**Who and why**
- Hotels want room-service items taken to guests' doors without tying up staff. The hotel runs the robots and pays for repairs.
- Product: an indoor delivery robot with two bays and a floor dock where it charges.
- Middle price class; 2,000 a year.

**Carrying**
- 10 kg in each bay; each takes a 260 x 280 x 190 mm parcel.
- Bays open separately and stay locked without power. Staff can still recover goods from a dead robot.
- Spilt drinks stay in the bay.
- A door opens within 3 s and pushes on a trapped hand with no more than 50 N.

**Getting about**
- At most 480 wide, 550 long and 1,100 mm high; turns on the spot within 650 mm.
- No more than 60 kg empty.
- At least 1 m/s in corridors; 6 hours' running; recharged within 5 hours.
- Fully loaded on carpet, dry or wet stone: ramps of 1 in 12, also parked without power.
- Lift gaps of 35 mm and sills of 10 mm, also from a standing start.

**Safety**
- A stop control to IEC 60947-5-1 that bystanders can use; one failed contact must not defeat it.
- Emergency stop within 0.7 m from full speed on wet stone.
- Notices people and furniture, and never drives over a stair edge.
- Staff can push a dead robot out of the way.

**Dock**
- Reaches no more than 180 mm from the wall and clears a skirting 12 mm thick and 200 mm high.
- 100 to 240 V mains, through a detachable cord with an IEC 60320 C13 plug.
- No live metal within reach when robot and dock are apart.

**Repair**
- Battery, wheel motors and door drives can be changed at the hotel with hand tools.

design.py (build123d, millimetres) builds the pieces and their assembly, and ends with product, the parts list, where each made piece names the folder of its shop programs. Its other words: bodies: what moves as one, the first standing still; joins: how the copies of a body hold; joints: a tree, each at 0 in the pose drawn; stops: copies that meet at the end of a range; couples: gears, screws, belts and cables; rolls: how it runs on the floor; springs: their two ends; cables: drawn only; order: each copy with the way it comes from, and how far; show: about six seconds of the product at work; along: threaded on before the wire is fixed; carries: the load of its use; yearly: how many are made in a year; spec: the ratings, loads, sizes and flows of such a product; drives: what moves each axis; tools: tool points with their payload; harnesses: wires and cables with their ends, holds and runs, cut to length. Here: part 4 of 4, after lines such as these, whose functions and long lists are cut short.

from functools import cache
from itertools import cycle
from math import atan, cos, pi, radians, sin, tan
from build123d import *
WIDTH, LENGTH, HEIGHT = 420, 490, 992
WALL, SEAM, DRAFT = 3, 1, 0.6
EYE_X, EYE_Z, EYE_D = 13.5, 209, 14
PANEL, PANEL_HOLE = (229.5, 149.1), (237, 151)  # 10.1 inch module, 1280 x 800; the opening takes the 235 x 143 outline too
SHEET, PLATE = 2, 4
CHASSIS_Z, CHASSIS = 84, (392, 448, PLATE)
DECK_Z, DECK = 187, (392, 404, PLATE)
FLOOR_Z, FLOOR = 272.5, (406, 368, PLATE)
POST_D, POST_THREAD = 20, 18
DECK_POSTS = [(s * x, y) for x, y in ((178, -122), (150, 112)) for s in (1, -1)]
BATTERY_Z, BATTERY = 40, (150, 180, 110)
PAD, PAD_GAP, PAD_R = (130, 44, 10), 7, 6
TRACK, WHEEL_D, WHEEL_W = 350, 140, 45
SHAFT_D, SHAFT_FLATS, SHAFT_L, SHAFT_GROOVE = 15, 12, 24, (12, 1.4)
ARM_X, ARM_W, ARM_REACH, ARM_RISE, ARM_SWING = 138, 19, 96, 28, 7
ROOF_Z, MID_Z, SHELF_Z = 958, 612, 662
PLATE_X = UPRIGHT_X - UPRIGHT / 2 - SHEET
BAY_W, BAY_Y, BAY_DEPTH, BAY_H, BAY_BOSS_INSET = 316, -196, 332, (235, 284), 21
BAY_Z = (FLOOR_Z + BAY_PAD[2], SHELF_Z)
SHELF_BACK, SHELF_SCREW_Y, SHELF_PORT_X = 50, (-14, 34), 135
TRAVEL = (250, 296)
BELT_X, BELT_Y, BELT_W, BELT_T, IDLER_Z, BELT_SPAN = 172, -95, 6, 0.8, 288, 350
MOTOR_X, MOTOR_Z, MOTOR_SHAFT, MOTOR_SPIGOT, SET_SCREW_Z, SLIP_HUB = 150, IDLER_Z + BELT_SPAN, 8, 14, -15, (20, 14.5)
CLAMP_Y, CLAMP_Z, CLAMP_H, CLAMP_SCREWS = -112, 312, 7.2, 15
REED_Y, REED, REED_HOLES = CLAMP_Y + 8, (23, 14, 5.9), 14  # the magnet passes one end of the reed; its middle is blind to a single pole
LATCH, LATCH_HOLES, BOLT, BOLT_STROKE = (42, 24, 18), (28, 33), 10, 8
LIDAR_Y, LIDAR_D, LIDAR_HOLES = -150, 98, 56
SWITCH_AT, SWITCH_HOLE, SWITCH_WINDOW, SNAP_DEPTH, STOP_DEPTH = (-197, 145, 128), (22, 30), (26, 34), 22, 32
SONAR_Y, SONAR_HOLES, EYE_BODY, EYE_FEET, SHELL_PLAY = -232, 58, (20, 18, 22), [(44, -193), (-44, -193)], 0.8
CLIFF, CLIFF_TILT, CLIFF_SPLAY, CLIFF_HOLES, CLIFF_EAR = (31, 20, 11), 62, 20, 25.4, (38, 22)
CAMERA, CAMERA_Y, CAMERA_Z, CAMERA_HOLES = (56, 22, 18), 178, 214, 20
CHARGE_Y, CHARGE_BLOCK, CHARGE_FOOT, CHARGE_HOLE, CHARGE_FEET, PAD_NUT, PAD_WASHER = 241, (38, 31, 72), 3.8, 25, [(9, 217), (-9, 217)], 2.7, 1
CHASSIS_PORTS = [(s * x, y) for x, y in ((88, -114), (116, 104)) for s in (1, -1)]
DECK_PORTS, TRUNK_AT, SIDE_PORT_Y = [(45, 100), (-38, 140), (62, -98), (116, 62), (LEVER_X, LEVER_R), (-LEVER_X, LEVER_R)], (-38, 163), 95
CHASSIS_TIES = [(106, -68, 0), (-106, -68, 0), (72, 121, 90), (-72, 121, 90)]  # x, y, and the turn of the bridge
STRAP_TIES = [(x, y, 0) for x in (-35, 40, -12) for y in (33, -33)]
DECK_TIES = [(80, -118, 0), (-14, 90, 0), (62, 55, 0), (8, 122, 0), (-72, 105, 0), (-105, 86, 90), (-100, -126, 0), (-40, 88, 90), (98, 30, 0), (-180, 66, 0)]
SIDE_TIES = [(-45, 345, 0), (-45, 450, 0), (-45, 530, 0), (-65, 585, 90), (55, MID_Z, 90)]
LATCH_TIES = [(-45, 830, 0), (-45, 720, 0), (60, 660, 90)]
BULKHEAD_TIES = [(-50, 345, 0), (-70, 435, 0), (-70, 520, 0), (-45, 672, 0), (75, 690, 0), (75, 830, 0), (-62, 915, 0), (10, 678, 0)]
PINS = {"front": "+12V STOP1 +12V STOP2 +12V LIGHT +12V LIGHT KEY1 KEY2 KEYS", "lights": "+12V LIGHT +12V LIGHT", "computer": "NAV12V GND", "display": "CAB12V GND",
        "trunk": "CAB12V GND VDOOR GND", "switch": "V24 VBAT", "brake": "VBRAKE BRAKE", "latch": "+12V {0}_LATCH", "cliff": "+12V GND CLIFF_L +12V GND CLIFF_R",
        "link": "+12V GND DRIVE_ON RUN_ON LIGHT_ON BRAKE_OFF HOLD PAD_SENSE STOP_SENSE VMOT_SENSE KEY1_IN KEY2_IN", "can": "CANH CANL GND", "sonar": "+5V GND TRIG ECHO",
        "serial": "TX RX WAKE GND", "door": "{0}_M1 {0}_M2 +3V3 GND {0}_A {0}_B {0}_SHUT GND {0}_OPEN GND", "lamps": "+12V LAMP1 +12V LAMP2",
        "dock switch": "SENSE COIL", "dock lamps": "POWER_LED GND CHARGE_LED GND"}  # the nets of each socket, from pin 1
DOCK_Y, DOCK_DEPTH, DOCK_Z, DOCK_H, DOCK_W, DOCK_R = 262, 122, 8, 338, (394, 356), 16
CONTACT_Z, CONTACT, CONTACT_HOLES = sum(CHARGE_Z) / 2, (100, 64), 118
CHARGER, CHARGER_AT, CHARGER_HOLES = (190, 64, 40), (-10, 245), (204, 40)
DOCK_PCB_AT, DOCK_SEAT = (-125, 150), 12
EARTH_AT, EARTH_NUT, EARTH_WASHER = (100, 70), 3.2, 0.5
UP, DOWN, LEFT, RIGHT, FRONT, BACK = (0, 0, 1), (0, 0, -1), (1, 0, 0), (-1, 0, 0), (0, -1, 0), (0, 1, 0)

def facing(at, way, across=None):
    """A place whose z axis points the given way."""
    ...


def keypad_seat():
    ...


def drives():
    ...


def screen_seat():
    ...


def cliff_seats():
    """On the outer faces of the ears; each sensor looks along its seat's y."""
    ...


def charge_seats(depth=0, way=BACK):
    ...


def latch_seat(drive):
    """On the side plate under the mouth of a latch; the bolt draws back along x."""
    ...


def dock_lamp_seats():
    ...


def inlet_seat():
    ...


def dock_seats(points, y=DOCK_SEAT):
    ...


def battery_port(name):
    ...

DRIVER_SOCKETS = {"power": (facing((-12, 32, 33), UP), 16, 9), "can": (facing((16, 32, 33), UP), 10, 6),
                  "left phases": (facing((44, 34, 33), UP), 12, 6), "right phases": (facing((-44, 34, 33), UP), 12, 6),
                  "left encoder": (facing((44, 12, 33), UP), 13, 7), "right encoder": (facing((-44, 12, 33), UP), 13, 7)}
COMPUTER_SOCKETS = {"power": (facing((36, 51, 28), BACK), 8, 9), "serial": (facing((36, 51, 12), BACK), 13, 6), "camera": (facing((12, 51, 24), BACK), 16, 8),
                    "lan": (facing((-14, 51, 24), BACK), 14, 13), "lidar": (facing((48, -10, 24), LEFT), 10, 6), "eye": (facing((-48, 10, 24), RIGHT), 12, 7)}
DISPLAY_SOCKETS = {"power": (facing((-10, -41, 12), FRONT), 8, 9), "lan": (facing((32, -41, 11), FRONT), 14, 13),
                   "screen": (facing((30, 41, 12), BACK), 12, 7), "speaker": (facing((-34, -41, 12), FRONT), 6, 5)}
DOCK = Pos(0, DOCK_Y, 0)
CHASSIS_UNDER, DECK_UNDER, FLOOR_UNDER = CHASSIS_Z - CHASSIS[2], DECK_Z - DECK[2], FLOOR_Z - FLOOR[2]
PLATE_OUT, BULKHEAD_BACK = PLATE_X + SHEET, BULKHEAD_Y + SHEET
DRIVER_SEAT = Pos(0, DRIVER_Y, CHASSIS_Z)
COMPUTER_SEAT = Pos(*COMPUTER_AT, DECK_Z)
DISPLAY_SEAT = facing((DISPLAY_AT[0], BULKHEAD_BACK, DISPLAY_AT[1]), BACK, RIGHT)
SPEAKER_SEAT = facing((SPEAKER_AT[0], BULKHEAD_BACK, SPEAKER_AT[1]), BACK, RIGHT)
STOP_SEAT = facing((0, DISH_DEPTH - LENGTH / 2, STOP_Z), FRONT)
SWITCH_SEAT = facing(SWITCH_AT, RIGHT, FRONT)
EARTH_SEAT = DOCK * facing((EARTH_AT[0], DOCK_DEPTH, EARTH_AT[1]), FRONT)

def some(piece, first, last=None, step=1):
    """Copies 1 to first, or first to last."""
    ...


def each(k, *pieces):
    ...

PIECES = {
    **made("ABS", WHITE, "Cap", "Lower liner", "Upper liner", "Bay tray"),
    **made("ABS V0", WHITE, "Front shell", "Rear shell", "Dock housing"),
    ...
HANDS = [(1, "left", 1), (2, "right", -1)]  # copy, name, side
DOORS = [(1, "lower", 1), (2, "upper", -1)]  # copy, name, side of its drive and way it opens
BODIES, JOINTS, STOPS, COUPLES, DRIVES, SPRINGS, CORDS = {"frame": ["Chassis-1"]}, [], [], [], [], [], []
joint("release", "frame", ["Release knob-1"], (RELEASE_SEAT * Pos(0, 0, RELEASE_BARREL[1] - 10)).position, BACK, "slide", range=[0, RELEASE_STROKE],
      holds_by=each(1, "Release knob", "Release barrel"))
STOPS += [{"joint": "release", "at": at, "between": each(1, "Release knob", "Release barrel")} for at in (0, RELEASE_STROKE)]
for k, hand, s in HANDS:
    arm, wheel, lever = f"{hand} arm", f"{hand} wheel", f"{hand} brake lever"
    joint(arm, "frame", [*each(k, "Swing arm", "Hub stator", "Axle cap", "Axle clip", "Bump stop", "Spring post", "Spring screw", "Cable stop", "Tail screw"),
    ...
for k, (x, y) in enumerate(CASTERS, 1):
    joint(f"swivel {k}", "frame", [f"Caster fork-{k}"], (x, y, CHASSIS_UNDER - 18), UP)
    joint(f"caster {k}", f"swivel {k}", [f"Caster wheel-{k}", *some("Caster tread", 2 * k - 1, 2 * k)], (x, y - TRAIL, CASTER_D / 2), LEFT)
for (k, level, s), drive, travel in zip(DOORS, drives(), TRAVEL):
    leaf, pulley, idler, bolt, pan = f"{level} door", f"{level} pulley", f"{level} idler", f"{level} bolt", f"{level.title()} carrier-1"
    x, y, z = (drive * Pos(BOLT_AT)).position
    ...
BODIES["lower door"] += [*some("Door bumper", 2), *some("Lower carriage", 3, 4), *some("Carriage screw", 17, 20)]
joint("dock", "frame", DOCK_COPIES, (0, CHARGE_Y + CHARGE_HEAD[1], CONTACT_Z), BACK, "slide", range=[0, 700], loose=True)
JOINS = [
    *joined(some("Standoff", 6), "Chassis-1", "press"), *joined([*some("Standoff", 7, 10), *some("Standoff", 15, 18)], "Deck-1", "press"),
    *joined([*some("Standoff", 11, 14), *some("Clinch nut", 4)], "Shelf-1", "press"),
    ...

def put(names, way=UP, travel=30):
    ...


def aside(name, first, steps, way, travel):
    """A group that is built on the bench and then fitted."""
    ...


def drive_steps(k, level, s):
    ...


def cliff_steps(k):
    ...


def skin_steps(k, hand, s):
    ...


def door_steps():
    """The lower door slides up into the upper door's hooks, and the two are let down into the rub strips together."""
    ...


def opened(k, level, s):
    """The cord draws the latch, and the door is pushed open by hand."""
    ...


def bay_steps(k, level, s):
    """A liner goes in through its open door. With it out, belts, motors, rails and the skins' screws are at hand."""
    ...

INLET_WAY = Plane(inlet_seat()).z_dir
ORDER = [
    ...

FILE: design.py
    put("Battery-1", DOWN, 160), put("Battery tray-1", DOWN, 90), put(some("Tray screw", 4), DOWN),
    put("Switch bracket-1"), put(some("Unit screw", 15, 16)), put("Main switch-1", RIGHT),
    *aside("charge block", "Charge block-1", [put(some("Charge pad", 2), BACK), put(some("Pad washer", 2), FRONT), put(some("Pad nut", 2), FRONT),
                                              put(some("Pad nut", 3, 4), FRONT)], UP, 30),
    put(some("Charge washer", 2)), put(some("Charge screw", 2)),
    put("Wheel driver-1"), put(some("Unit screw", 4)), put("Power board-1"), put(some("Board screw", 6)),
    put(some("Deck post", 4)), put(some("Post screw", 4), DOWN, 16), put(some("Spring", 2)),
    # With the arms hanging, the springs hold the deck 6 above its posts; its screws reach 16, and draw it down.
    *aside("deck", "Deck-1", [put(some("Standoff", 7, 10), DOWN), put(some("Standoff", 15, 18), FRONT), put(some("Plate grommet", 5, 10)),
                              put(some("Light board", 3, 4), BACK), put(some("Board screw", 15, 18), BACK), put(some("Cabin post", 4)), put(some("Post screw", 9, 12), DOWN),
                              put(some("Spring post", 3, 4), DOWN), put(some("Spring screw", 3, 4), DOWN), put("Lidar-1"), put(some("Lidar screw", 4), DOWN)], UP, 70),
    put(some("Post screw", 5, 8)), put(each(1, "Navigation computer", "Camera bracket", "Eye bracket", "Release bracket")), put(some("Unit screw", 5, 14)),
    put(each(1, "Release barrel", "Release knob"), BACK), put("Release nut-1", FRONT), put(["Sonar-1", "Front camera-1"], FRONT), put(some("Sonar screw", 2), FRONT),
    put("Depth camera-1", BACK), put(some("Camera screw", 2), FRONT), put("Motion board-1"), put(some("Board screw", 7, 10)),
    *aside("cabin floor", "Cabin floor-1", [put(["Plate grommet-11", *some("Dowel", 4)]), put(some("Seam strap", 2), DOWN), put(some("Strap screw", 4), DOWN),
                                            *cliff_steps(1), *cliff_steps(2), put(some("Upright", 4)), put(some("Upright screw", 4), DOWN)], UP, 230),
    put(some("Post screw", 13, 16)),
    *aside("front shell", "Front shell-1", [put(each(1, "Left lens", "Right lens", "Keypad"), FRONT, 60), put(some("Light board", 2), BACK), put(some("Light screw", 4), BACK),
                                            put("Stop button-1", FRONT, 60), put("Button ring-1", BACK, 40)], FRONT, 250),
    put(some("Shell screw", 2)), put(some("Shell screw", 5, 6), DOWN), put(some("Front flank screw", 2), LEFT), put(some("Front flank screw", 3, 4), RIGHT),
    *aside("rear shell", "Rear shell-1", [put(each(2, "Left lens", "Right lens"), BACK, 60), put("Dock magnet-1", FRONT)], BACK, 250),
    put(some("Shell screw", 3, 4)), put(some("Shell screw", 7, 8), DOWN), put(some("Rear flank screw", 2), LEFT), put(some("Rear flank screw", 3, 4), RIGHT),
    # The slot nuts are pushed down to a gauge. The rails are tightened last, while the carriers are run along them.
    put([*some("Rail nut", 16), *some("Frame nut", 14)], UP, 680),
    *[step for level in DOORS for step in drive_steps(*level)],
    # The upper carrier's screws are tightened when the doors hang, with a 3.5 gauge between its lip and the lower carrier.
    put("Bay pad-1"), put("Upper carrier-1", FRONT, 90), put("Lower carrier-1", FRONT, 90),
    put([*some("Carriage screw", 8), *some("Carriage screw", 17, 18)], RIGHT), put([*some("Carriage screw", 9, 16), *some("Carriage screw", 19, 20)], LEFT),
    *[step for k, level, s in DOORS for step in (*aside(f"{level} clamp", f"Belt clamp-{k}", [put(f"Magnet-{k}", (-s, 0, 0))], BACK, 40),
                                                 {"put": [f"Belt-{k}"], "in_place": "wound"}, put(some("Clamp screw", 2 * k - 1, 2 * k), (-s, 0, 0)))],
    *aside("shelf", "Shelf-1", [put(some("Clinch nut", 2), RIGHT), put(some("Clinch nut", 3, 4), LEFT), put(some("Standoff", 11, 14), FRONT),
                                put(some("Sheet grommet", 3, 4), BACK), put("Door board-1", BACK), put(some("Board screw", 11, 14), BACK)], UP, 440),
    put(some("Shelf screw", 2), LEFT), put(some("Shelf screw", 3, 4), RIGHT),
    *[step for hand in HANDS for step in skin_steps(*hand)],
    *door_steps(), put("Roof-1"), put(some("Upright screw", 5, 8)),
    {"group": "bulkhead", "steps": [{"put": ["Bulkhead-1"]}, put([*some("Clinch nut", 5, 10), *some("Display nut", 6)], FRONT), put(["Display computer-1", "Speaker-1"], BACK),
                                    put(some("Display screw", 6), BACK), put(some("Aerial", 2))]},
    {"put": ["@bulkhead"], "path": [[0, 10, 0], [0, 100, 20]]}, put(some("Frame washer", 7, 14), BACK), put(some("Frame screw", 7, 14), BACK),
    *aside("cap", "Cap-1", [put("Screen-1")], UP, 50),
    {"put": some("Cap screw", 2), "path": [[0, 0, -30], [0, -60, 0]], "aside": opened(*DOORS[1])}, put(some("Cap screw", 3, 4), DOWN, 50),
    *[step for level in DOORS for step in bay_steps(*level)], put(some("Liner screw", 8), BACK, 100), put("Rear skin-1", BACK, 100), put(some("Service screw", 6), BACK, 100),
    {"group": "dock frame", "steps": [{"put": ["Dock frame-1"]}, put("Earth stud-1", BACK), put("Earth washer-1", FRONT), put("Earth nut-1", FRONT), put("Earth nut-2", FRONT),
                                      put(some("Wall foot nut", 2), FRONT),
                                      *[step for k in (1, 2) for step in aside(f"wall foot {k}", f"Wall foot-{k}", [put(f"Jam nut-{k}", FRONT, 45)], BACK, 45)]]},
    *aside("dock", "Dock housing-1", [
        put(some("Insert", 9, 12), BACK), put(each(1, "Contact block", "Charger", "Dock board"), BACK, 130), put(some("Dock unit screw", 10), BACK),
        put("Mains inlet-1", INLET_WAY), put(some("Dock lamp", 2), Plane(dock_lamp_seats()[0]).z_dir), put(some("Dock spacer", 4), BACK, 110), put("@dock frame", BACK, 125),
        put(some("Dock screw", 4), BACK), put(some("Dock foot", 4), DOWN), put("Mains plug-1", INLET_WAY)], BACK, 60),
]

# Wiring
#
# Rail     Source                                            Volts  Amps (fuse)  Feeds
# VBAT     battery, behind the blade fuse in its case        25.6   14 (20)      main switch; charged from the pads through F2 and an ideal diode at 29.2 V, 6 A
# V24      VBAT through the main switch                      25.6   14           all
# VMOT     V24 through K1 and K2, 30 A each                  25.6   12           wheel driver; precharged through K1, K3 and a PTC
# VDOOR    VMOT through F4                                   25.6   1 (3)        both door bridges
# VBRAKE   V24 through F3 and F1                             25.6   0.5 (1)      both wheel brakes
# NAV12V   converter U1 on the power board, behind F3        12     1.7          navigation computer; through F5 (1 A) as +12V: motion board, relays, lights
# CAB12V   converter U2 on the power board, behind F3        12     1.5          display computer; through the door board's F1 (1 A): its logic, lamps, latches
#
# Load or sensor               Driver or input                         Harness
# hub motors, Halls, encoders  wheel driver                            Left wheel, Right wheel
# wheel brakes                 power board J10, J11                    Left wheel, Right wheel
# door motors and encoders     door board U5, U6 and U1                Lower door, Upper door
# reed switches                door board U1                           Lower door, Upper door
# door latches                 door board J7, J8                       Lower latch, Upper latch
# stop button                  coils of K1, K2, K3; the brakes' gates  Front, Front feed
# keypad                       power latch, brake release              Front, Front feed, Link
# lidar, depth cameras         navigation computer                     Lidar, Camera, Front camera
# sonar, cliff sensors         motion board U1                         Sonar, Cliff
# battery gauge                motion board, CAN                       Battery data
# screen, speaker              display computer                        Screen, Speaker
# A hub motor takes 10.5 A a phase at its rated torque and 19 A for seconds at its peak, when the two draw 22 A from the battery.
# The stop button, a cliff sensor that loses the floor, or a loss of power lets the brakes close: their 114 N stop 74 kg from 1.2 m/s in 0.5 m,
# and hold it on a slope of 1 in 7. The release key opens them while it is held, and the release knob for as long as it is out.
# Each cliff sensor is taught the level floor. A drop of 75, or no echo, counts once it has lasted for 40 of travel, so ramps and lift gaps pass.
# The cliff sensors alone stop the robot short of an edge from 0.5 m/s. It runs faster only while the front camera sees floor over its whole stopping distance.
# Before each trip the wheel driver tries the brakes with 2 N m, and does not start if a wheel turns. There is no fan.

COLOURS = "red yellow blue white orange brown violet grey pink".split()
CHASSIS_DONE, DECK_DONE, FRONT_DONE, CABIN_DONE = "Board screw-6", "Board screw-10", "Front flank screw-4", "Liner screw-8"
HARNESSES = []


def harness(name, after, ends, runs, wires=(), cables=(), **holds):
    HARNESSES.append({"name": name, "after": after, "ends": ends, "holds": holds, "runs": runs, "wires": list(wires), "cables": list(cables)})


def header(board, ref, copy=1, **more):
    return {"board": f"{board} board-{copy}", "ref": ref, **more}


def mouth(on, by, place, **more):
    return {"on": on, "by": by, "at": list(place.position), "out": list(Plane(place).z_dir), "row": list(Plane(place).x_dir), **more}


def lead(on, at, way, **more):
    return mouth(on, "lead", facing(at, way), **more)


def driver_port(name, by):
    return mouth("Wheel driver-1", by, DRIVER_SEAT * DRIVER_SOCKETS[name][0])


def computer_port(name, by, **more):
    return mouth("Navigation computer-1", by, COMPUTER_SEAT * COMPUTER_SOCKETS[name][0], **more)


def display_port(name, by, **more):
    return mouth("Display computer-1", by, DISPLAY_SEAT * DISPLAY_SOCKETS[name][0], **more)


def tie(on, at, along, **more):
    return {"tie": on, "at": list(at), "along": list(along), **more}


def tape(on, at, along):
    return {"by": "tape", "on": on, "at": list(at), "along": list(along)}


def strap_tie(k, lift):
    return tie("Battery strap-1", (*STRAP_TIES[k][:2], BATTERY_Z + BATTERY[2] + PAD_GAP + SHEET + lift), FRONT)


def deck_tie(k, lift):
    x, y, turn = DECK_TIES[k]
    return tie("Deck-1", (x, y, (DECK_Z if lift > 0 else DECK_UNDER) + lift), RIGHT if turn else FRONT)


def bulkhead_tie(k, lift):
    x, z, _ = BULKHEAD_TIES[k]
    return tie("Bulkhead-1", (x, BULKHEAD_BACK + lift, z), UP, after=CABIN_DONE)


def straight(nets, a, b, size, amps, first=1):
    """Wires pin to pin, from pin first of a and pin 1 of b. The last of the amps holds for the rest."""
    colours = cycle(COLOURS)
    return [[net, f"{a}.{first + k}", f"{b}.{k + 1}", f"{size} {'black' if net.endswith('GND') else next(colours)}",
             amps[min(k, len(amps) - 1)]] for k, net in enumerate(nets.split())]


def pair(net, a, b, size, amps):
    """An XT plug has minus on pin 1."""
    return [["GND", f"{a}.1", f"{b}.1", f"{size} silicone black", amps], [net, f"{a}.2", f"{b}.2", f"{size} silicone red", amps]]


def pack_port(name, by):
    return mouth("Battery-1", by, Pos(0, 0, BATTERY_Z) * battery_port(name))


def post_tie(k, gap):
    x, y = DECK_POSTS[k]
    return tie(f"Deck post-{k + 1}", (x - (POST_D / 2 + gap) * x / abs(x), y, (CHASSIS_Z + DECK_UNDER) / 2), UP)


def chassis_tie(k, drop):
    x, y, turn = CHASSIS_TIES[k]
    return tie("Chassis-1", (x, y, CHASSIS_UNDER - drop), LEFT if turn else FRONT)


harness("Battery", CHASSIS_DONE, {"pack": pack_port("power", "XT60"), "pcb": header("Power", "J1", keyed="gender")},
        [["pack", 90, "t", 120, [-104, 112, 68], [*CHASSIS_PORTS[3], CHASSIS_Z], "post", 105, [-105, 120, 158], "pcb"]], pair("VBAT", "pack", "pcb", "AWG12", 14),
        t=chassis_tie(3, 4.8), post=post_tie(3, 4.8))
harness("Main switch", CHASSIS_DONE,
        {"switch": mouth("Main switch-1", "spade 6.3", SWITCH_SEAT * Pos(0, 0, -SNAP_DEPTH) * Rot(180, 0, 0), pitch=10), "pcb": header("Power", "J9")},
        [["switch", 132, [-100, 160, 145], "pcb"]],
        [[net, f"pcb.{n}", f"switch.{n}", "AWG12 silicone red", 14] for n, net in enumerate(PINS["switch"].split(), 1)])
harness("Drive supply", CHASSIS_DONE, {"pcb": header("Power", "J3"), "driver": driver_port("power", "XT60")},
        [["pcb", 120, [-35, 85, 165], "t1", 68, "t2", 120, [-22, -90, 166], "driver"]], pair("VMOT", "pcb", "driver", "AWG12", 12), t1=strap_tie(0, 4.8), t2=strap_tie(1, 4.8))

for (k, hand, s), ref in zip(HANDS, ("J10", "J11")):
    x, y = CHASSIS_PORTS[k - 1]
    harness(f"{hand.title()} wheel", CHASSIS_DONE,
            {"motor": lead(f"Hub stator-{k}", (s * (ARM_X + ARM_W / 2 - SHAFT_L), 0, WHEEL_D / 2), (-s, 0, 0)), "brake": header("Power", ref, keyed="either fits"),
             "phases": driver_port(f"{hand} phases", "MR30"), "encoder": driver_port(f"{hand} encoder", "Micro-Fit 2x4")},
            [{"via": ["motor", 95, [s * 96, -30, 70], "t", 105, [x, y, CHASSIS_Z], "y"], "cover": "braid"}, ["y", 45, "phases"], ["y", 55, "encoder"],
             ["y", 140, [s * 62, -102, 166], "t1", 68, "t2", 130, [STRAP_TIES[2 * k][0], 90, 162], "brake"]],
            [*[[phase, f"motor.{n}", f"phases.{n}", f"AWG18 silicone {colour}", 10.5] for n, phase, colour in zip((1, 2, 3), "UVW", COLOURS[1:])],
             *straight("+5V GND HALL_U HALL_V HALL_W A B", "motor", "encoder", "AWG26 silicone", [0.05], first=4),
             *straight(PINS["brake"], "motor", "brake", "AWG26 silicone", [0.25], first=11)],
            t=chassis_tie(k - 1, 3.9), y={"at": [s * 82, -120, 130], "along": [-s * 0.4, -0.2, 1]}, t1=strap_tie(2 * k + 1, 1.3), t2=strap_tie(2 * k, 1.3))

harness("Battery data", DECK_DONE, {"pack": pack_port("data", "JST XH 3"), "pcb": header("Motion", "J6")},
        [{"via": ["pack", 58, "t", 113, [*CHASSIS_PORTS[2], CHASSIS_Z], "post", 128, [*DECK_PORTS[3], DECK_Z], "deck", 65, "pcb"], "cover": "twisted"}],
        straight(PINS["can"], "pack", "pcb", "AWG26", [0.05]), t=chassis_tie(2, 1.3), deck=deck_tie(8, 1.3), post=post_tie(2, 1.3))
# The cliff sensors are tapped right through, and the right one is turned over, so that both leads leave inward. They pass under the cabin floor's edge in sleeves.
CLIFF_WIRE_X, CLIFF_TAPE_Y = 111, -145
harness("Cliff", "Cliff screw-4",
        {"pcb": header("Motion", "J7", after="Post screw-16"),
         **{hand: mouth(f"Cliff sensor-{k}", "lead", cliff_seats()[k - 1] * facing((s * CLIFF[0] / 2, -6, CLIFF[2] / 2), (s, 0, 0))) for k, hand, s in HANDS}},
        [*[{"via": [hand, 98, [s * CLIFF_WIRE_X, -FLOOR[1] / 2, FLOOR_UNDER - 7], hold], "cover": "sleeve"} for (k, hand, s), hold in zip(HANDS, "ab")],
         ["a", 77, "y", 110, "pcb"], ["b", 66, "c", 112, "d", 90, "y"]],
        [wire for k, hand, s in HANDS for wire in straight(f"+12V GND CLIFF_{hand[0].upper()}", "pcb", hand, "AWG26", [0.03], first=3 * k - 2)],
        **{name: tape("Cabin floor-1", (x, y, FLOOR_UNDER - 1.8), along) for name, x, y, along in (
            ("a", CLIFF_WIRE_X, CLIFF_TAPE_Y, BACK), ("b", -CLIFF_WIRE_X, CLIFF_TAPE_Y, BACK), ("c", -70, -105, LEFT), ("d", 40, -105, LEFT), ("y", CLIFF_WIRE_X, -70, BACK))})
harness("Link", DECK_DONE, {"power": header("Power", "J5"), "motion": header("Motion", "J1")},
        [{"via": ["power", 150, [*DECK_PORTS[0], DECK_Z], "t", 65, "motion"], "cover": "braid"}],
        straight(PINS["link"], "power", "motion", "AWG26", [0.2, 0.2, 0.01]), t=deck_tie(2, 2.6))

harness("Computer supply", DECK_DONE, {"pcb": header("Power", "J6"), "computer": computer_port("power", "JST VH 2")},
        [["pcb", 175, [-33, 138, DECK_Z], [-20, 120, 202], "t", 80, "computer"]], straight(PINS["computer"], "pcb", "computer", "AWG20", [1.3]), t=deck_tie(1, 1.8))
harness("Serial", DECK_DONE, {"pcb": header("Motion", "J5"), "computer": computer_port("serial", "JST XH 4", keyed="label")},
        [{"via": ["pcb", 130, [30, 30, 225], [-5, 45, 203], "computer"], "cover": "twisted"}], straight("TX>RX RX>TX WAKE GND", "pcb", "computer", "AWG26", [0.01]))
harness("Drive bus", DECK_DONE, {"pcb": header("Motion", "J2"), "driver": driver_port("can", "JST XH 3")},
        [{"via": ["pcb", 180, [62, -70, 222], [*DECK_PORTS[2], DECK_Z], [30, -112, 165], "driver"], "cover": "twisted"}], straight(PINS["can"], "pcb", "driver", "AWG26", [0.05]))
harness("Lidar", DECK_DONE, {"lidar": lead("Lidar-1", (0, LIDAR_Y + LIDAR_D / 2, DECK_Z + 13), BACK), "computer": computer_port("lidar", "JST PH 4")},
        [{"via": ["lidar", 80, [12, -62, 208], "computer"], "cover": "twisted"}], straight("+5V GND TX>RX RX>TX", "lidar", "computer", "AWG26", [0.5, 0.5, 0.01]))
harness("Camera", DECK_DONE, {"camera": lead("Depth camera-1", (22, CAMERA_Y, CAMERA_Z), FRONT), "computer": computer_port("camera", "USB-A")},
        [["camera", 67, "t", 115, "computer"]], cables=[{"kind": "USB cable", "d": 3.5, "from": "camera", "to": "computer", "amps": 0.4}], t=deck_tie(3, 2))

# The front shell's wires end in one plug. Its mate is tied under the deck behind the seam, in the open while the rear shell is off.
FRONT_PLUG = (DECK_TIES[9][0], 42, DECK_UNDER - 8)
harness("Front feed", DECK_DONE,
        {"pcb": header("Power", "J4"), "socket": mouth("Deck-1", "Micro-Fit 2x6", facing(FRONT_PLUG, BACK), mates="Front.plug")},
        [{"via": ["pcb", 115, "rise", 70, "deck", 95, [-160, 90, 178], "end"], "cover": "braid"}, ["end", 18, "socket"]],
        [*straight(PINS["front"], "pcb", "socket", "AWG22", [0.08])[:4], *straight(PINS["front"], "pcb", "socket", "AWG26", [0.05])[4:]],
        rise=deck_tie(7, -3), deck=deck_tie(5, -3), end=deck_tie(9, -3))
harness("Front", "Button ring-1",
        {"plug": mouth("Deck-1", "Micro-Fit 2x6", facing(FRONT_PLUG, FRONT), mates="Front feed.socket", after=FRONT_DONE, fitted_in_place=True),
         "left": header("Light", "J1", 1), "right": header("Light", "J1", 2),
         "stop": mouth("Stop button-1", "spade 2.8", STOP_SEAT * Pos(0, 0, -STOP_DEPTH) * Rot(180, 0, 0), pitch=5), "keys": lead("Keypad-1", keypad_seat().position, BACK)},
        [{"via": ["plug", 95, "flank", 120, "corner"], "cover": "braid"}, ["corner", 105, "right"],
         ["corner", 97, "bend", 93, "a", 140, "b", 120, "wall", 55, "keys"], ["a", 140, [-35, -170, 155], "stop"], ["b", 115, [110, -195, 138], "left"]],
        [*straight("+12V STOP1 +12V STOP2", "plug", "stop", "AWG22", [0.08]), *straight("+12V LIGHT>GND", "plug", "left", "AWG26", [0.05], first=5),
         *straight("+12V LIGHT>GND", "plug", "right", "AWG26", [0.05], first=7), *straight("KEY1 KEY2 KEYS", "plug", "keys", "AWG26", [0.01], first=9)],
        flank=tape("Front shell-1", (-203.8, -42, 168), FRONT),
        corner=tape("Front shell-1", (-202.6, -150, 140), FRONT), a=tape("Front shell-1", (-75, -238, 135), LEFT), b=tape("Front shell-1", (60, -239.2, 135), LEFT),
        bend=tape("Front shell-1", (-164.5, -227.5, 135), (1, -0.45, 0)), wall=tape("Front shell-1", (keypad_seat() * Pos(0, 45, -WALL - 1.2)).position, DOWN))
harness("Sonar", DECK_DONE, {"pcb": header("Motion", "J4"), "sonar": lead("Sonar-1", (EYE_X + 10, SONAR_Y + 11, EYE_Z), LEFT)},
        [["pcb", 95, [88, -70, 218], "t", 140, [62, -195, 205], "sonar"]], straight(PINS["sonar"], "pcb", "sonar", "AWG26", [0.02]), t=deck_tie(0, 1.3))
harness("Front camera", DECK_DONE,
        {"computer": computer_port("eye", "USB-C"), "camera": lead("Front camera-1", (-EYE_X - 10, SONAR_Y + 11, EYE_Z), RIGHT)},
        [["computer", 138, [-148, -55, 205], "t", 148, [-75, -200, 205], "camera"]],
        cables=[{"kind": "USB cable", "d": 3.5, "from": "camera", "to": "computer", "amps": 0.3}], t=deck_tie(6, 2))
harness("Charge", "Pad nut-2",
        {"pcb": header("Power", "J2", after=CHASSIS_DONE),
         **{name: {"on": f"Pad nut-{k}", "by": "ring M5", "at": list(seat.position), "out": UP, "row": FRONT}
            for k, name, seat in zip((1, 2), ("minus", "plus"), charge_seats(WALL + PAD_WASHER + PAD_NUT))}},
        [["pcb", 58, "y"], ["y", 75, "minus"], ["y", 65, "plus"]],
        [["GND", "pcb.1", "minus.1", "AWG16 silicone black", 6], ["VPAD", "pcb.2", "plus.1", "AWG16 silicone red", 6]], y={"at": [-50, 212, 152], "along": [1, 0.3, 0.2]})
harness("Rear lights", DECK_DONE, {"pcb": header("Power", "J8"), "right": header("Light", "J1", 3), "left": header("Light", "J1", 4)},
        [["pcb", 45, "y"], ["y", 95, "a", 85, "right"], ["y", 85, "b", 85, "left"]],
        [*straight("+12V LIGHT>GND", "pcb", "right", "AWG26", [0.05]), *straight("+12V LIGHT>GND", "pcb", "left", "AWG26", [0.05], first=3)],
        y={"at": [5, 195, 145], "along": UP}, a=tape("Deck-1", (-70, 176, DECK_UNDER - 1.2), RIGHT), b=tape("Deck-1", (70, 176, DECK_UNDER - 1.2), LEFT))

harness("Trunk", "Post screw-16",
        {"power": header("Power", "J7"), "motion": header("Motion", "J3"), "computer": computer_port("lan", "RJ45"),
         "supply": header("Door", "J1", after=CABIN_DONE), "bus": header("Door", "J2", after=CABIN_DONE), "display": display_port("lan", "RJ45", after=CABIN_DONE)},
        [["power", 170, [-42, 143, DECK_Z], "foot"], ["computer", 72, "deck", 105, "foot"],
         {"via": ["motion", 255, [60, 70, 245], [-20, 140, 225], "foot"], "cover": "twisted"},
         {"via": ["foot", 100, [*TRUNK_AT, FLOOR_Z], "t1", 97, "t2", 87, "t3"], "cover": "braid"},
         ["t3", 125, [-55, 125, 572], "supply"], {"via": ["t3", 140, [-40, 120, 575], "bus"], "cover": "twisted"}, ["t3", 158, "t4", 60, "display"]],
        [*straight(PINS["trunk"], "power", "supply", "AWG20", [1.5, 1.5, 1]), *straight(PINS["can"], "motion", "bus", "AWG26", [0.05])],
        [{"kind": "Cat6", "d": 4, "from": "computer", "to": "display"}],
        foot={"at": [*TRUNK_AT, FLOOR_UNDER - 18], "along": UP}, deck=deck_tie(4, 2.2),
        t1=bulkhead_tie(0, 3.9), t2=bulkhead_tie(1, 3.9), t3=bulkhead_tie(2, 3.9), t4=bulkhead_tie(3, 2.2))

for (k, level, s), drive, travel, ref in zip(DOORS, drives(), TRAVEL, ("J3", "J4")):
    nets = PINS["door"].format(level[:2].upper()).split()
    harness(f"{level.title()} door", "Shelf screw-4",
            {"pcb": header("Door", ref), "motor": mouth(f"Door motor-{k}", "JST PH 6", drive * facing((MOTOR_X - 17, BELT_Y + 107, MOTOR_Z - 9), BACK)),
             **{name: mouth(f"Reed switch-{n}", "lead", drive * facing((PLATE_OUT + 3, REED_Y + REED[0] / 2, CLAMP_Z + t), BACK, UP))
                for name, n, t in (("shut", 2 * k - 1, 0), ("open", 2 * k, travel))}},
            [{"via": ["pcb", 75, "y"], "cover": "braid"}, ["y", 122, [s * SHELF_PORT_X, SHELF_BACK, MID_Z], "motor"], ["y", 122, [s * PLATE_OUT, SIDE_PORT_Y, MID_Z], "t5"],
             ["t5", 127, "t4", 41, "open"], ["t5", 148, "t3", 82, "t2", 107, "t1", 68, "shut"]],
            [*straight(" ".join(nets[:6]), "pcb", "motor", "AWG26", [0.5, 0.5, 0.02]), *straight(" ".join(nets[6:8]), "pcb", "shut", "AWG26", [0.01], first=7),
             *straight(" ".join(nets[8:]), "pcb", "open", "AWG26", [0.01], first=9)],
            y={"at": [s * 110, SIDE_PORT_Y, MID_Z], "along": LEFT},
            **{f"t{n}": tie(f"Side plate-{k}", (drive * Pos(PLATE_OUT + 1.2, y, z)).position, FRONT if turn else (0, 0, -s))
               for n, (y, z, turn) in enumerate(SIDE_TIES, 1)})
    harness(f"{level.title()} latch", "Shelf screw-4",
            {"latch": mouth(f"Latch-{k}", "lead", latch_seat(drive) * facing((LATCH[0], 8, 5), LEFT)), "pcb": header("Door", f"J{6 + k}", keyed="label")},
            [["latch", 70, "t1", 112, "t2", 140, "t3", 90, "shelf", 100, "pcb"]], straight(PINS["latch"].format(level[:2].upper()), "pcb", "latch", "AWG26", [0.35]),
            shelf=tape("Shelf-1", (-s * 105, SHELF_BACK + 1.2, MID_Z - s * 36), LEFT),
            **{f"t{n}": tie(f"Side plate-{3 - k}", (drives()[2 - k] * Pos(PLATE_X - 1.2, y, z)).position, BACK if turn else (0, 0, s))
               for n, (y, z, turn) in enumerate(LATCH_TIES, 1)})

harness("Bay lamps", CABIN_DONE, {"pcb": header("Door", "J5"), "lower": header("Lamp", "J1", 1), "upper": header("Lamp", "J1", 2)},
        [["pcb", 70, "y"], ["y", 130, [10, 172, 520], "lower"], ["y", 145, [65, 160, 640], "t1", 145, "t2", 135, [30, 175, 900], "upper"]],
        [*straight("+12V LAMP1>GND", "pcb", "lower", "AWG26", [0.05]), *straight("+12V LAMP2>GND", "pcb", "upper", "AWG26", [0.05], first=3)],
        y={"at": [20, 135, 575], "along": BACK}, t1=bulkhead_tie(4, 1), t2=bulkhead_tie(5, 1))
harness("Display supply", CABIN_DONE, {"pcb": header("Door", "J6"), "display": display_port("power", "JST VH 2")},
        [["pcb", 125, [10, 150, 635], "t", 68, "display"]], straight(PINS["display"], "pcb", "display", "AWG20", [1.3]), t=bulkhead_tie(7, 1.8))
harness("Screen", CABIN_DONE, {"screen": mouth("Screen-1", "lead", screen_seat() * facing((-30, PANEL[1] / 2, -10), BACK)), "display": display_port("screen", "USB-C")},
        [["display", 80, "t", 285, [-60, 152, 968], [-45, 50, 965], "screen"]], cables=[{"kind": "USB cable", "d": 3.5, "from": "display", "to": "screen", "amps": 0.8}],
        t=bulkhead_tie(6, 2))
harness("Speaker", CABIN_DONE, {"speaker": mouth("Speaker-1", "lead", SPEAKER_SEAT * facing((24, 0, 14), LEFT)), "display": display_port("speaker", "JST PH 2")},
        [{"via": ["display", 84, [55, 166, 724], "speaker"], "cover": "twisted"}], straight("SPK+ SPK-", "display", "speaker", "AWG26", [0.6]))

DOCK_DONE, CHARGER_SEAT, INLET = "Dock lamp-2", DOCK * dock_seats([CHARGER_AT])[0], DOCK * inlet_seat()
MAINS_CORES = [["L", "1", "1", "brown", 2], ["N", "2", "2", "blue", 2], ["PE", "3", "3", "green-yellow", 0]]
harness("Dock mains", DOCK_DONE,
        {"inlet": mouth("Mains inlet-1", "spade 4.8", INLET * Pos(0, 3, -SNAP_DEPTH) * Rot(180, 0, 0), pitch=14),
         "charger": mouth("Charger-1", "lead", CHARGER_SEAT * facing((-CHARGER[0] / 2, 0, CHARGER[2] / 2), RIGHT))},
        [["inlet", 150, "t", 135, "charger"]], cables=[{"kind": "2x0.75 mains cable", "d": 6, "from": "inlet", "to": "charger", "cores": MAINS_CORES[:2]}],
        t=tape("Dock housing-1", (120, DOCK_Y + WALL + 3.2, 140), UP))
harness("Dock earth", "Earth nut-1",
        {"stud": {"on": "Earth nut-1", "by": "ring M4", "at": list((EARTH_SEAT * Pos(0, 0, EARTH_WASHER + EARTH_NUT)).position), "out": DOWN, "row": FRONT},
         "inlet": mouth("Mains inlet-1", "spade 4.8", INLET * Pos(0, -5, -SNAP_DEPTH) * Rot(180, 0, 0), after="@dock frame")},
        [["stud", 115, [100, DOCK_Y + 100, 32], "inlet"]], [["PE", "inlet.1", "stud.1", "0.75 mm2 green-yellow"]])
harness("Dock supply", DOCK_DONE,
        {"charger": mouth("Charger-1", "lead", CHARGER_SEAT * facing((CHARGER[0] / 2, 0, CHARGER[2] / 2), LEFT)), "pcb": header("Dock", "J1")},
        [["charger", 110, [-130, DOCK_Y + 52, 205], "pcb"]], straight("VIN GND", "charger", "pcb", "AWG18", [6]))
harness("Dock contacts", DOCK_DONE,
        {"block": lead("Contact block-1", (-20, DOCK_Y + DOCK_SEAT + SHEET, CONTACT_Z), BACK), "pcb": header("Dock", "J2"), "switch": header("Dock", "J3")},
        [["block", 75, "y"], ["y", 85, "pcb"], ["y", 55, "switch"]],
        [*pair("VPAD", "block", "pcb", "AWG18", 6), *straight(PINS["dock switch"], "block", "switch", "AWG26", [0.02], first=3)],
        y={"at": [-70, DOCK_Y + 58, 126], "along": RIGHT})
harness("Dock lamps", DOCK_DONE,
        {"pcb": header("Dock", "J4"), **{f"lamp{k}": mouth(f"Dock lamp-{k}", "lead", DOCK * seat * facing((0, 0, -14), DOWN)) for k, seat in enumerate(dock_lamp_seats(), 1)}},
        [["pcb", 165, "t"], ["t", 155, "lamp1"], ["t", 170, "lamp2"]],
        [*straight("POWER_LED GND", "pcb", "lamp1", "AWG26", [0.01]), *straight("CHARGE_LED GND", "pcb", "lamp2", "AWG26", [0.01], first=3)],
        t=tape("Charger-1", (CHARGER_SEAT * Pos(-20, 0, CHARGER[2] + 1.3)).position, (1, 0, 0.5)))
harness("Mains cord", "Mains plug-1",
        {"plug": mouth("Mains inlet-1", "C13", INLET * facing((34, 0, 9), LEFT), drawn="Mains plug-1"),
         "wall": {"by": "open", "at": list((INLET * Pos(70, 0, 9)).position), "out": FRONT, "body": "dock"}},
        [["plug", 36.3, "wall"]], cables=[{"kind": "3x0.75 mains cable", "d": 6, "from": "plug", "to": "wall", "cores": MAINS_CORES}])

product = {
    "name": "Hotel delivery robot with floor dock",
    "yearly": 2000,
    "pieces": PIECES, "bodies": BODIES, "joins": JOINS, "joints": JOINTS, "stops": STOPS, "couples": COUPLES, "springs": SPRINGS, "drives": DRIVES,
    "rolls": {"along": FRONT, "wheels": [*[[f"{hand} wheel", f"Tyre-{k}"] for k, hand, s in HANDS],
                                         *[[f"caster {k}", *some("Caster tread", 2 * k - 1, 2 * k)] for k in (1, 2, 3, 4)]]},
    "tools": [{"on": f"{level.title()} liner-1", "at": [0, BAY_Y + BAY_DEPTH / 2, z + WALL], "payload_kg": 10} for (k, level, s), z in zip(DOORS, BAY_Z)],
    "carries": [{"on": [f"{level.title()} liner-1"], "newtons": 100} for k, level, s in DOORS],
    "harnesses": HARNESSES, "cables": CORDS,
    "order": ORDER,
    "show": [{"light": True, "seconds": 0.4}, {"move": {"roll": 700, "dock": 700}, "seconds": 1.6},
             *[{"move": {f"{level} {part}": to}, "seconds": seconds} for k, level, s in reversed(DOORS)
               for part, to, seconds in (("bolt", BOLT_STROKE, 0.2), ("door", TRAVEL[k - 1], 2), ("door", 0, 2), ("bolt", 0, 0.2))],
             {"move": {"roll": 0, "dock": 0}, "seconds": 1.6}],
    "spec": {"size": [None, None, HEIGHT], "grams": 54000, "volts": 25.6, "watts": 72, "run_hours": 6},
}
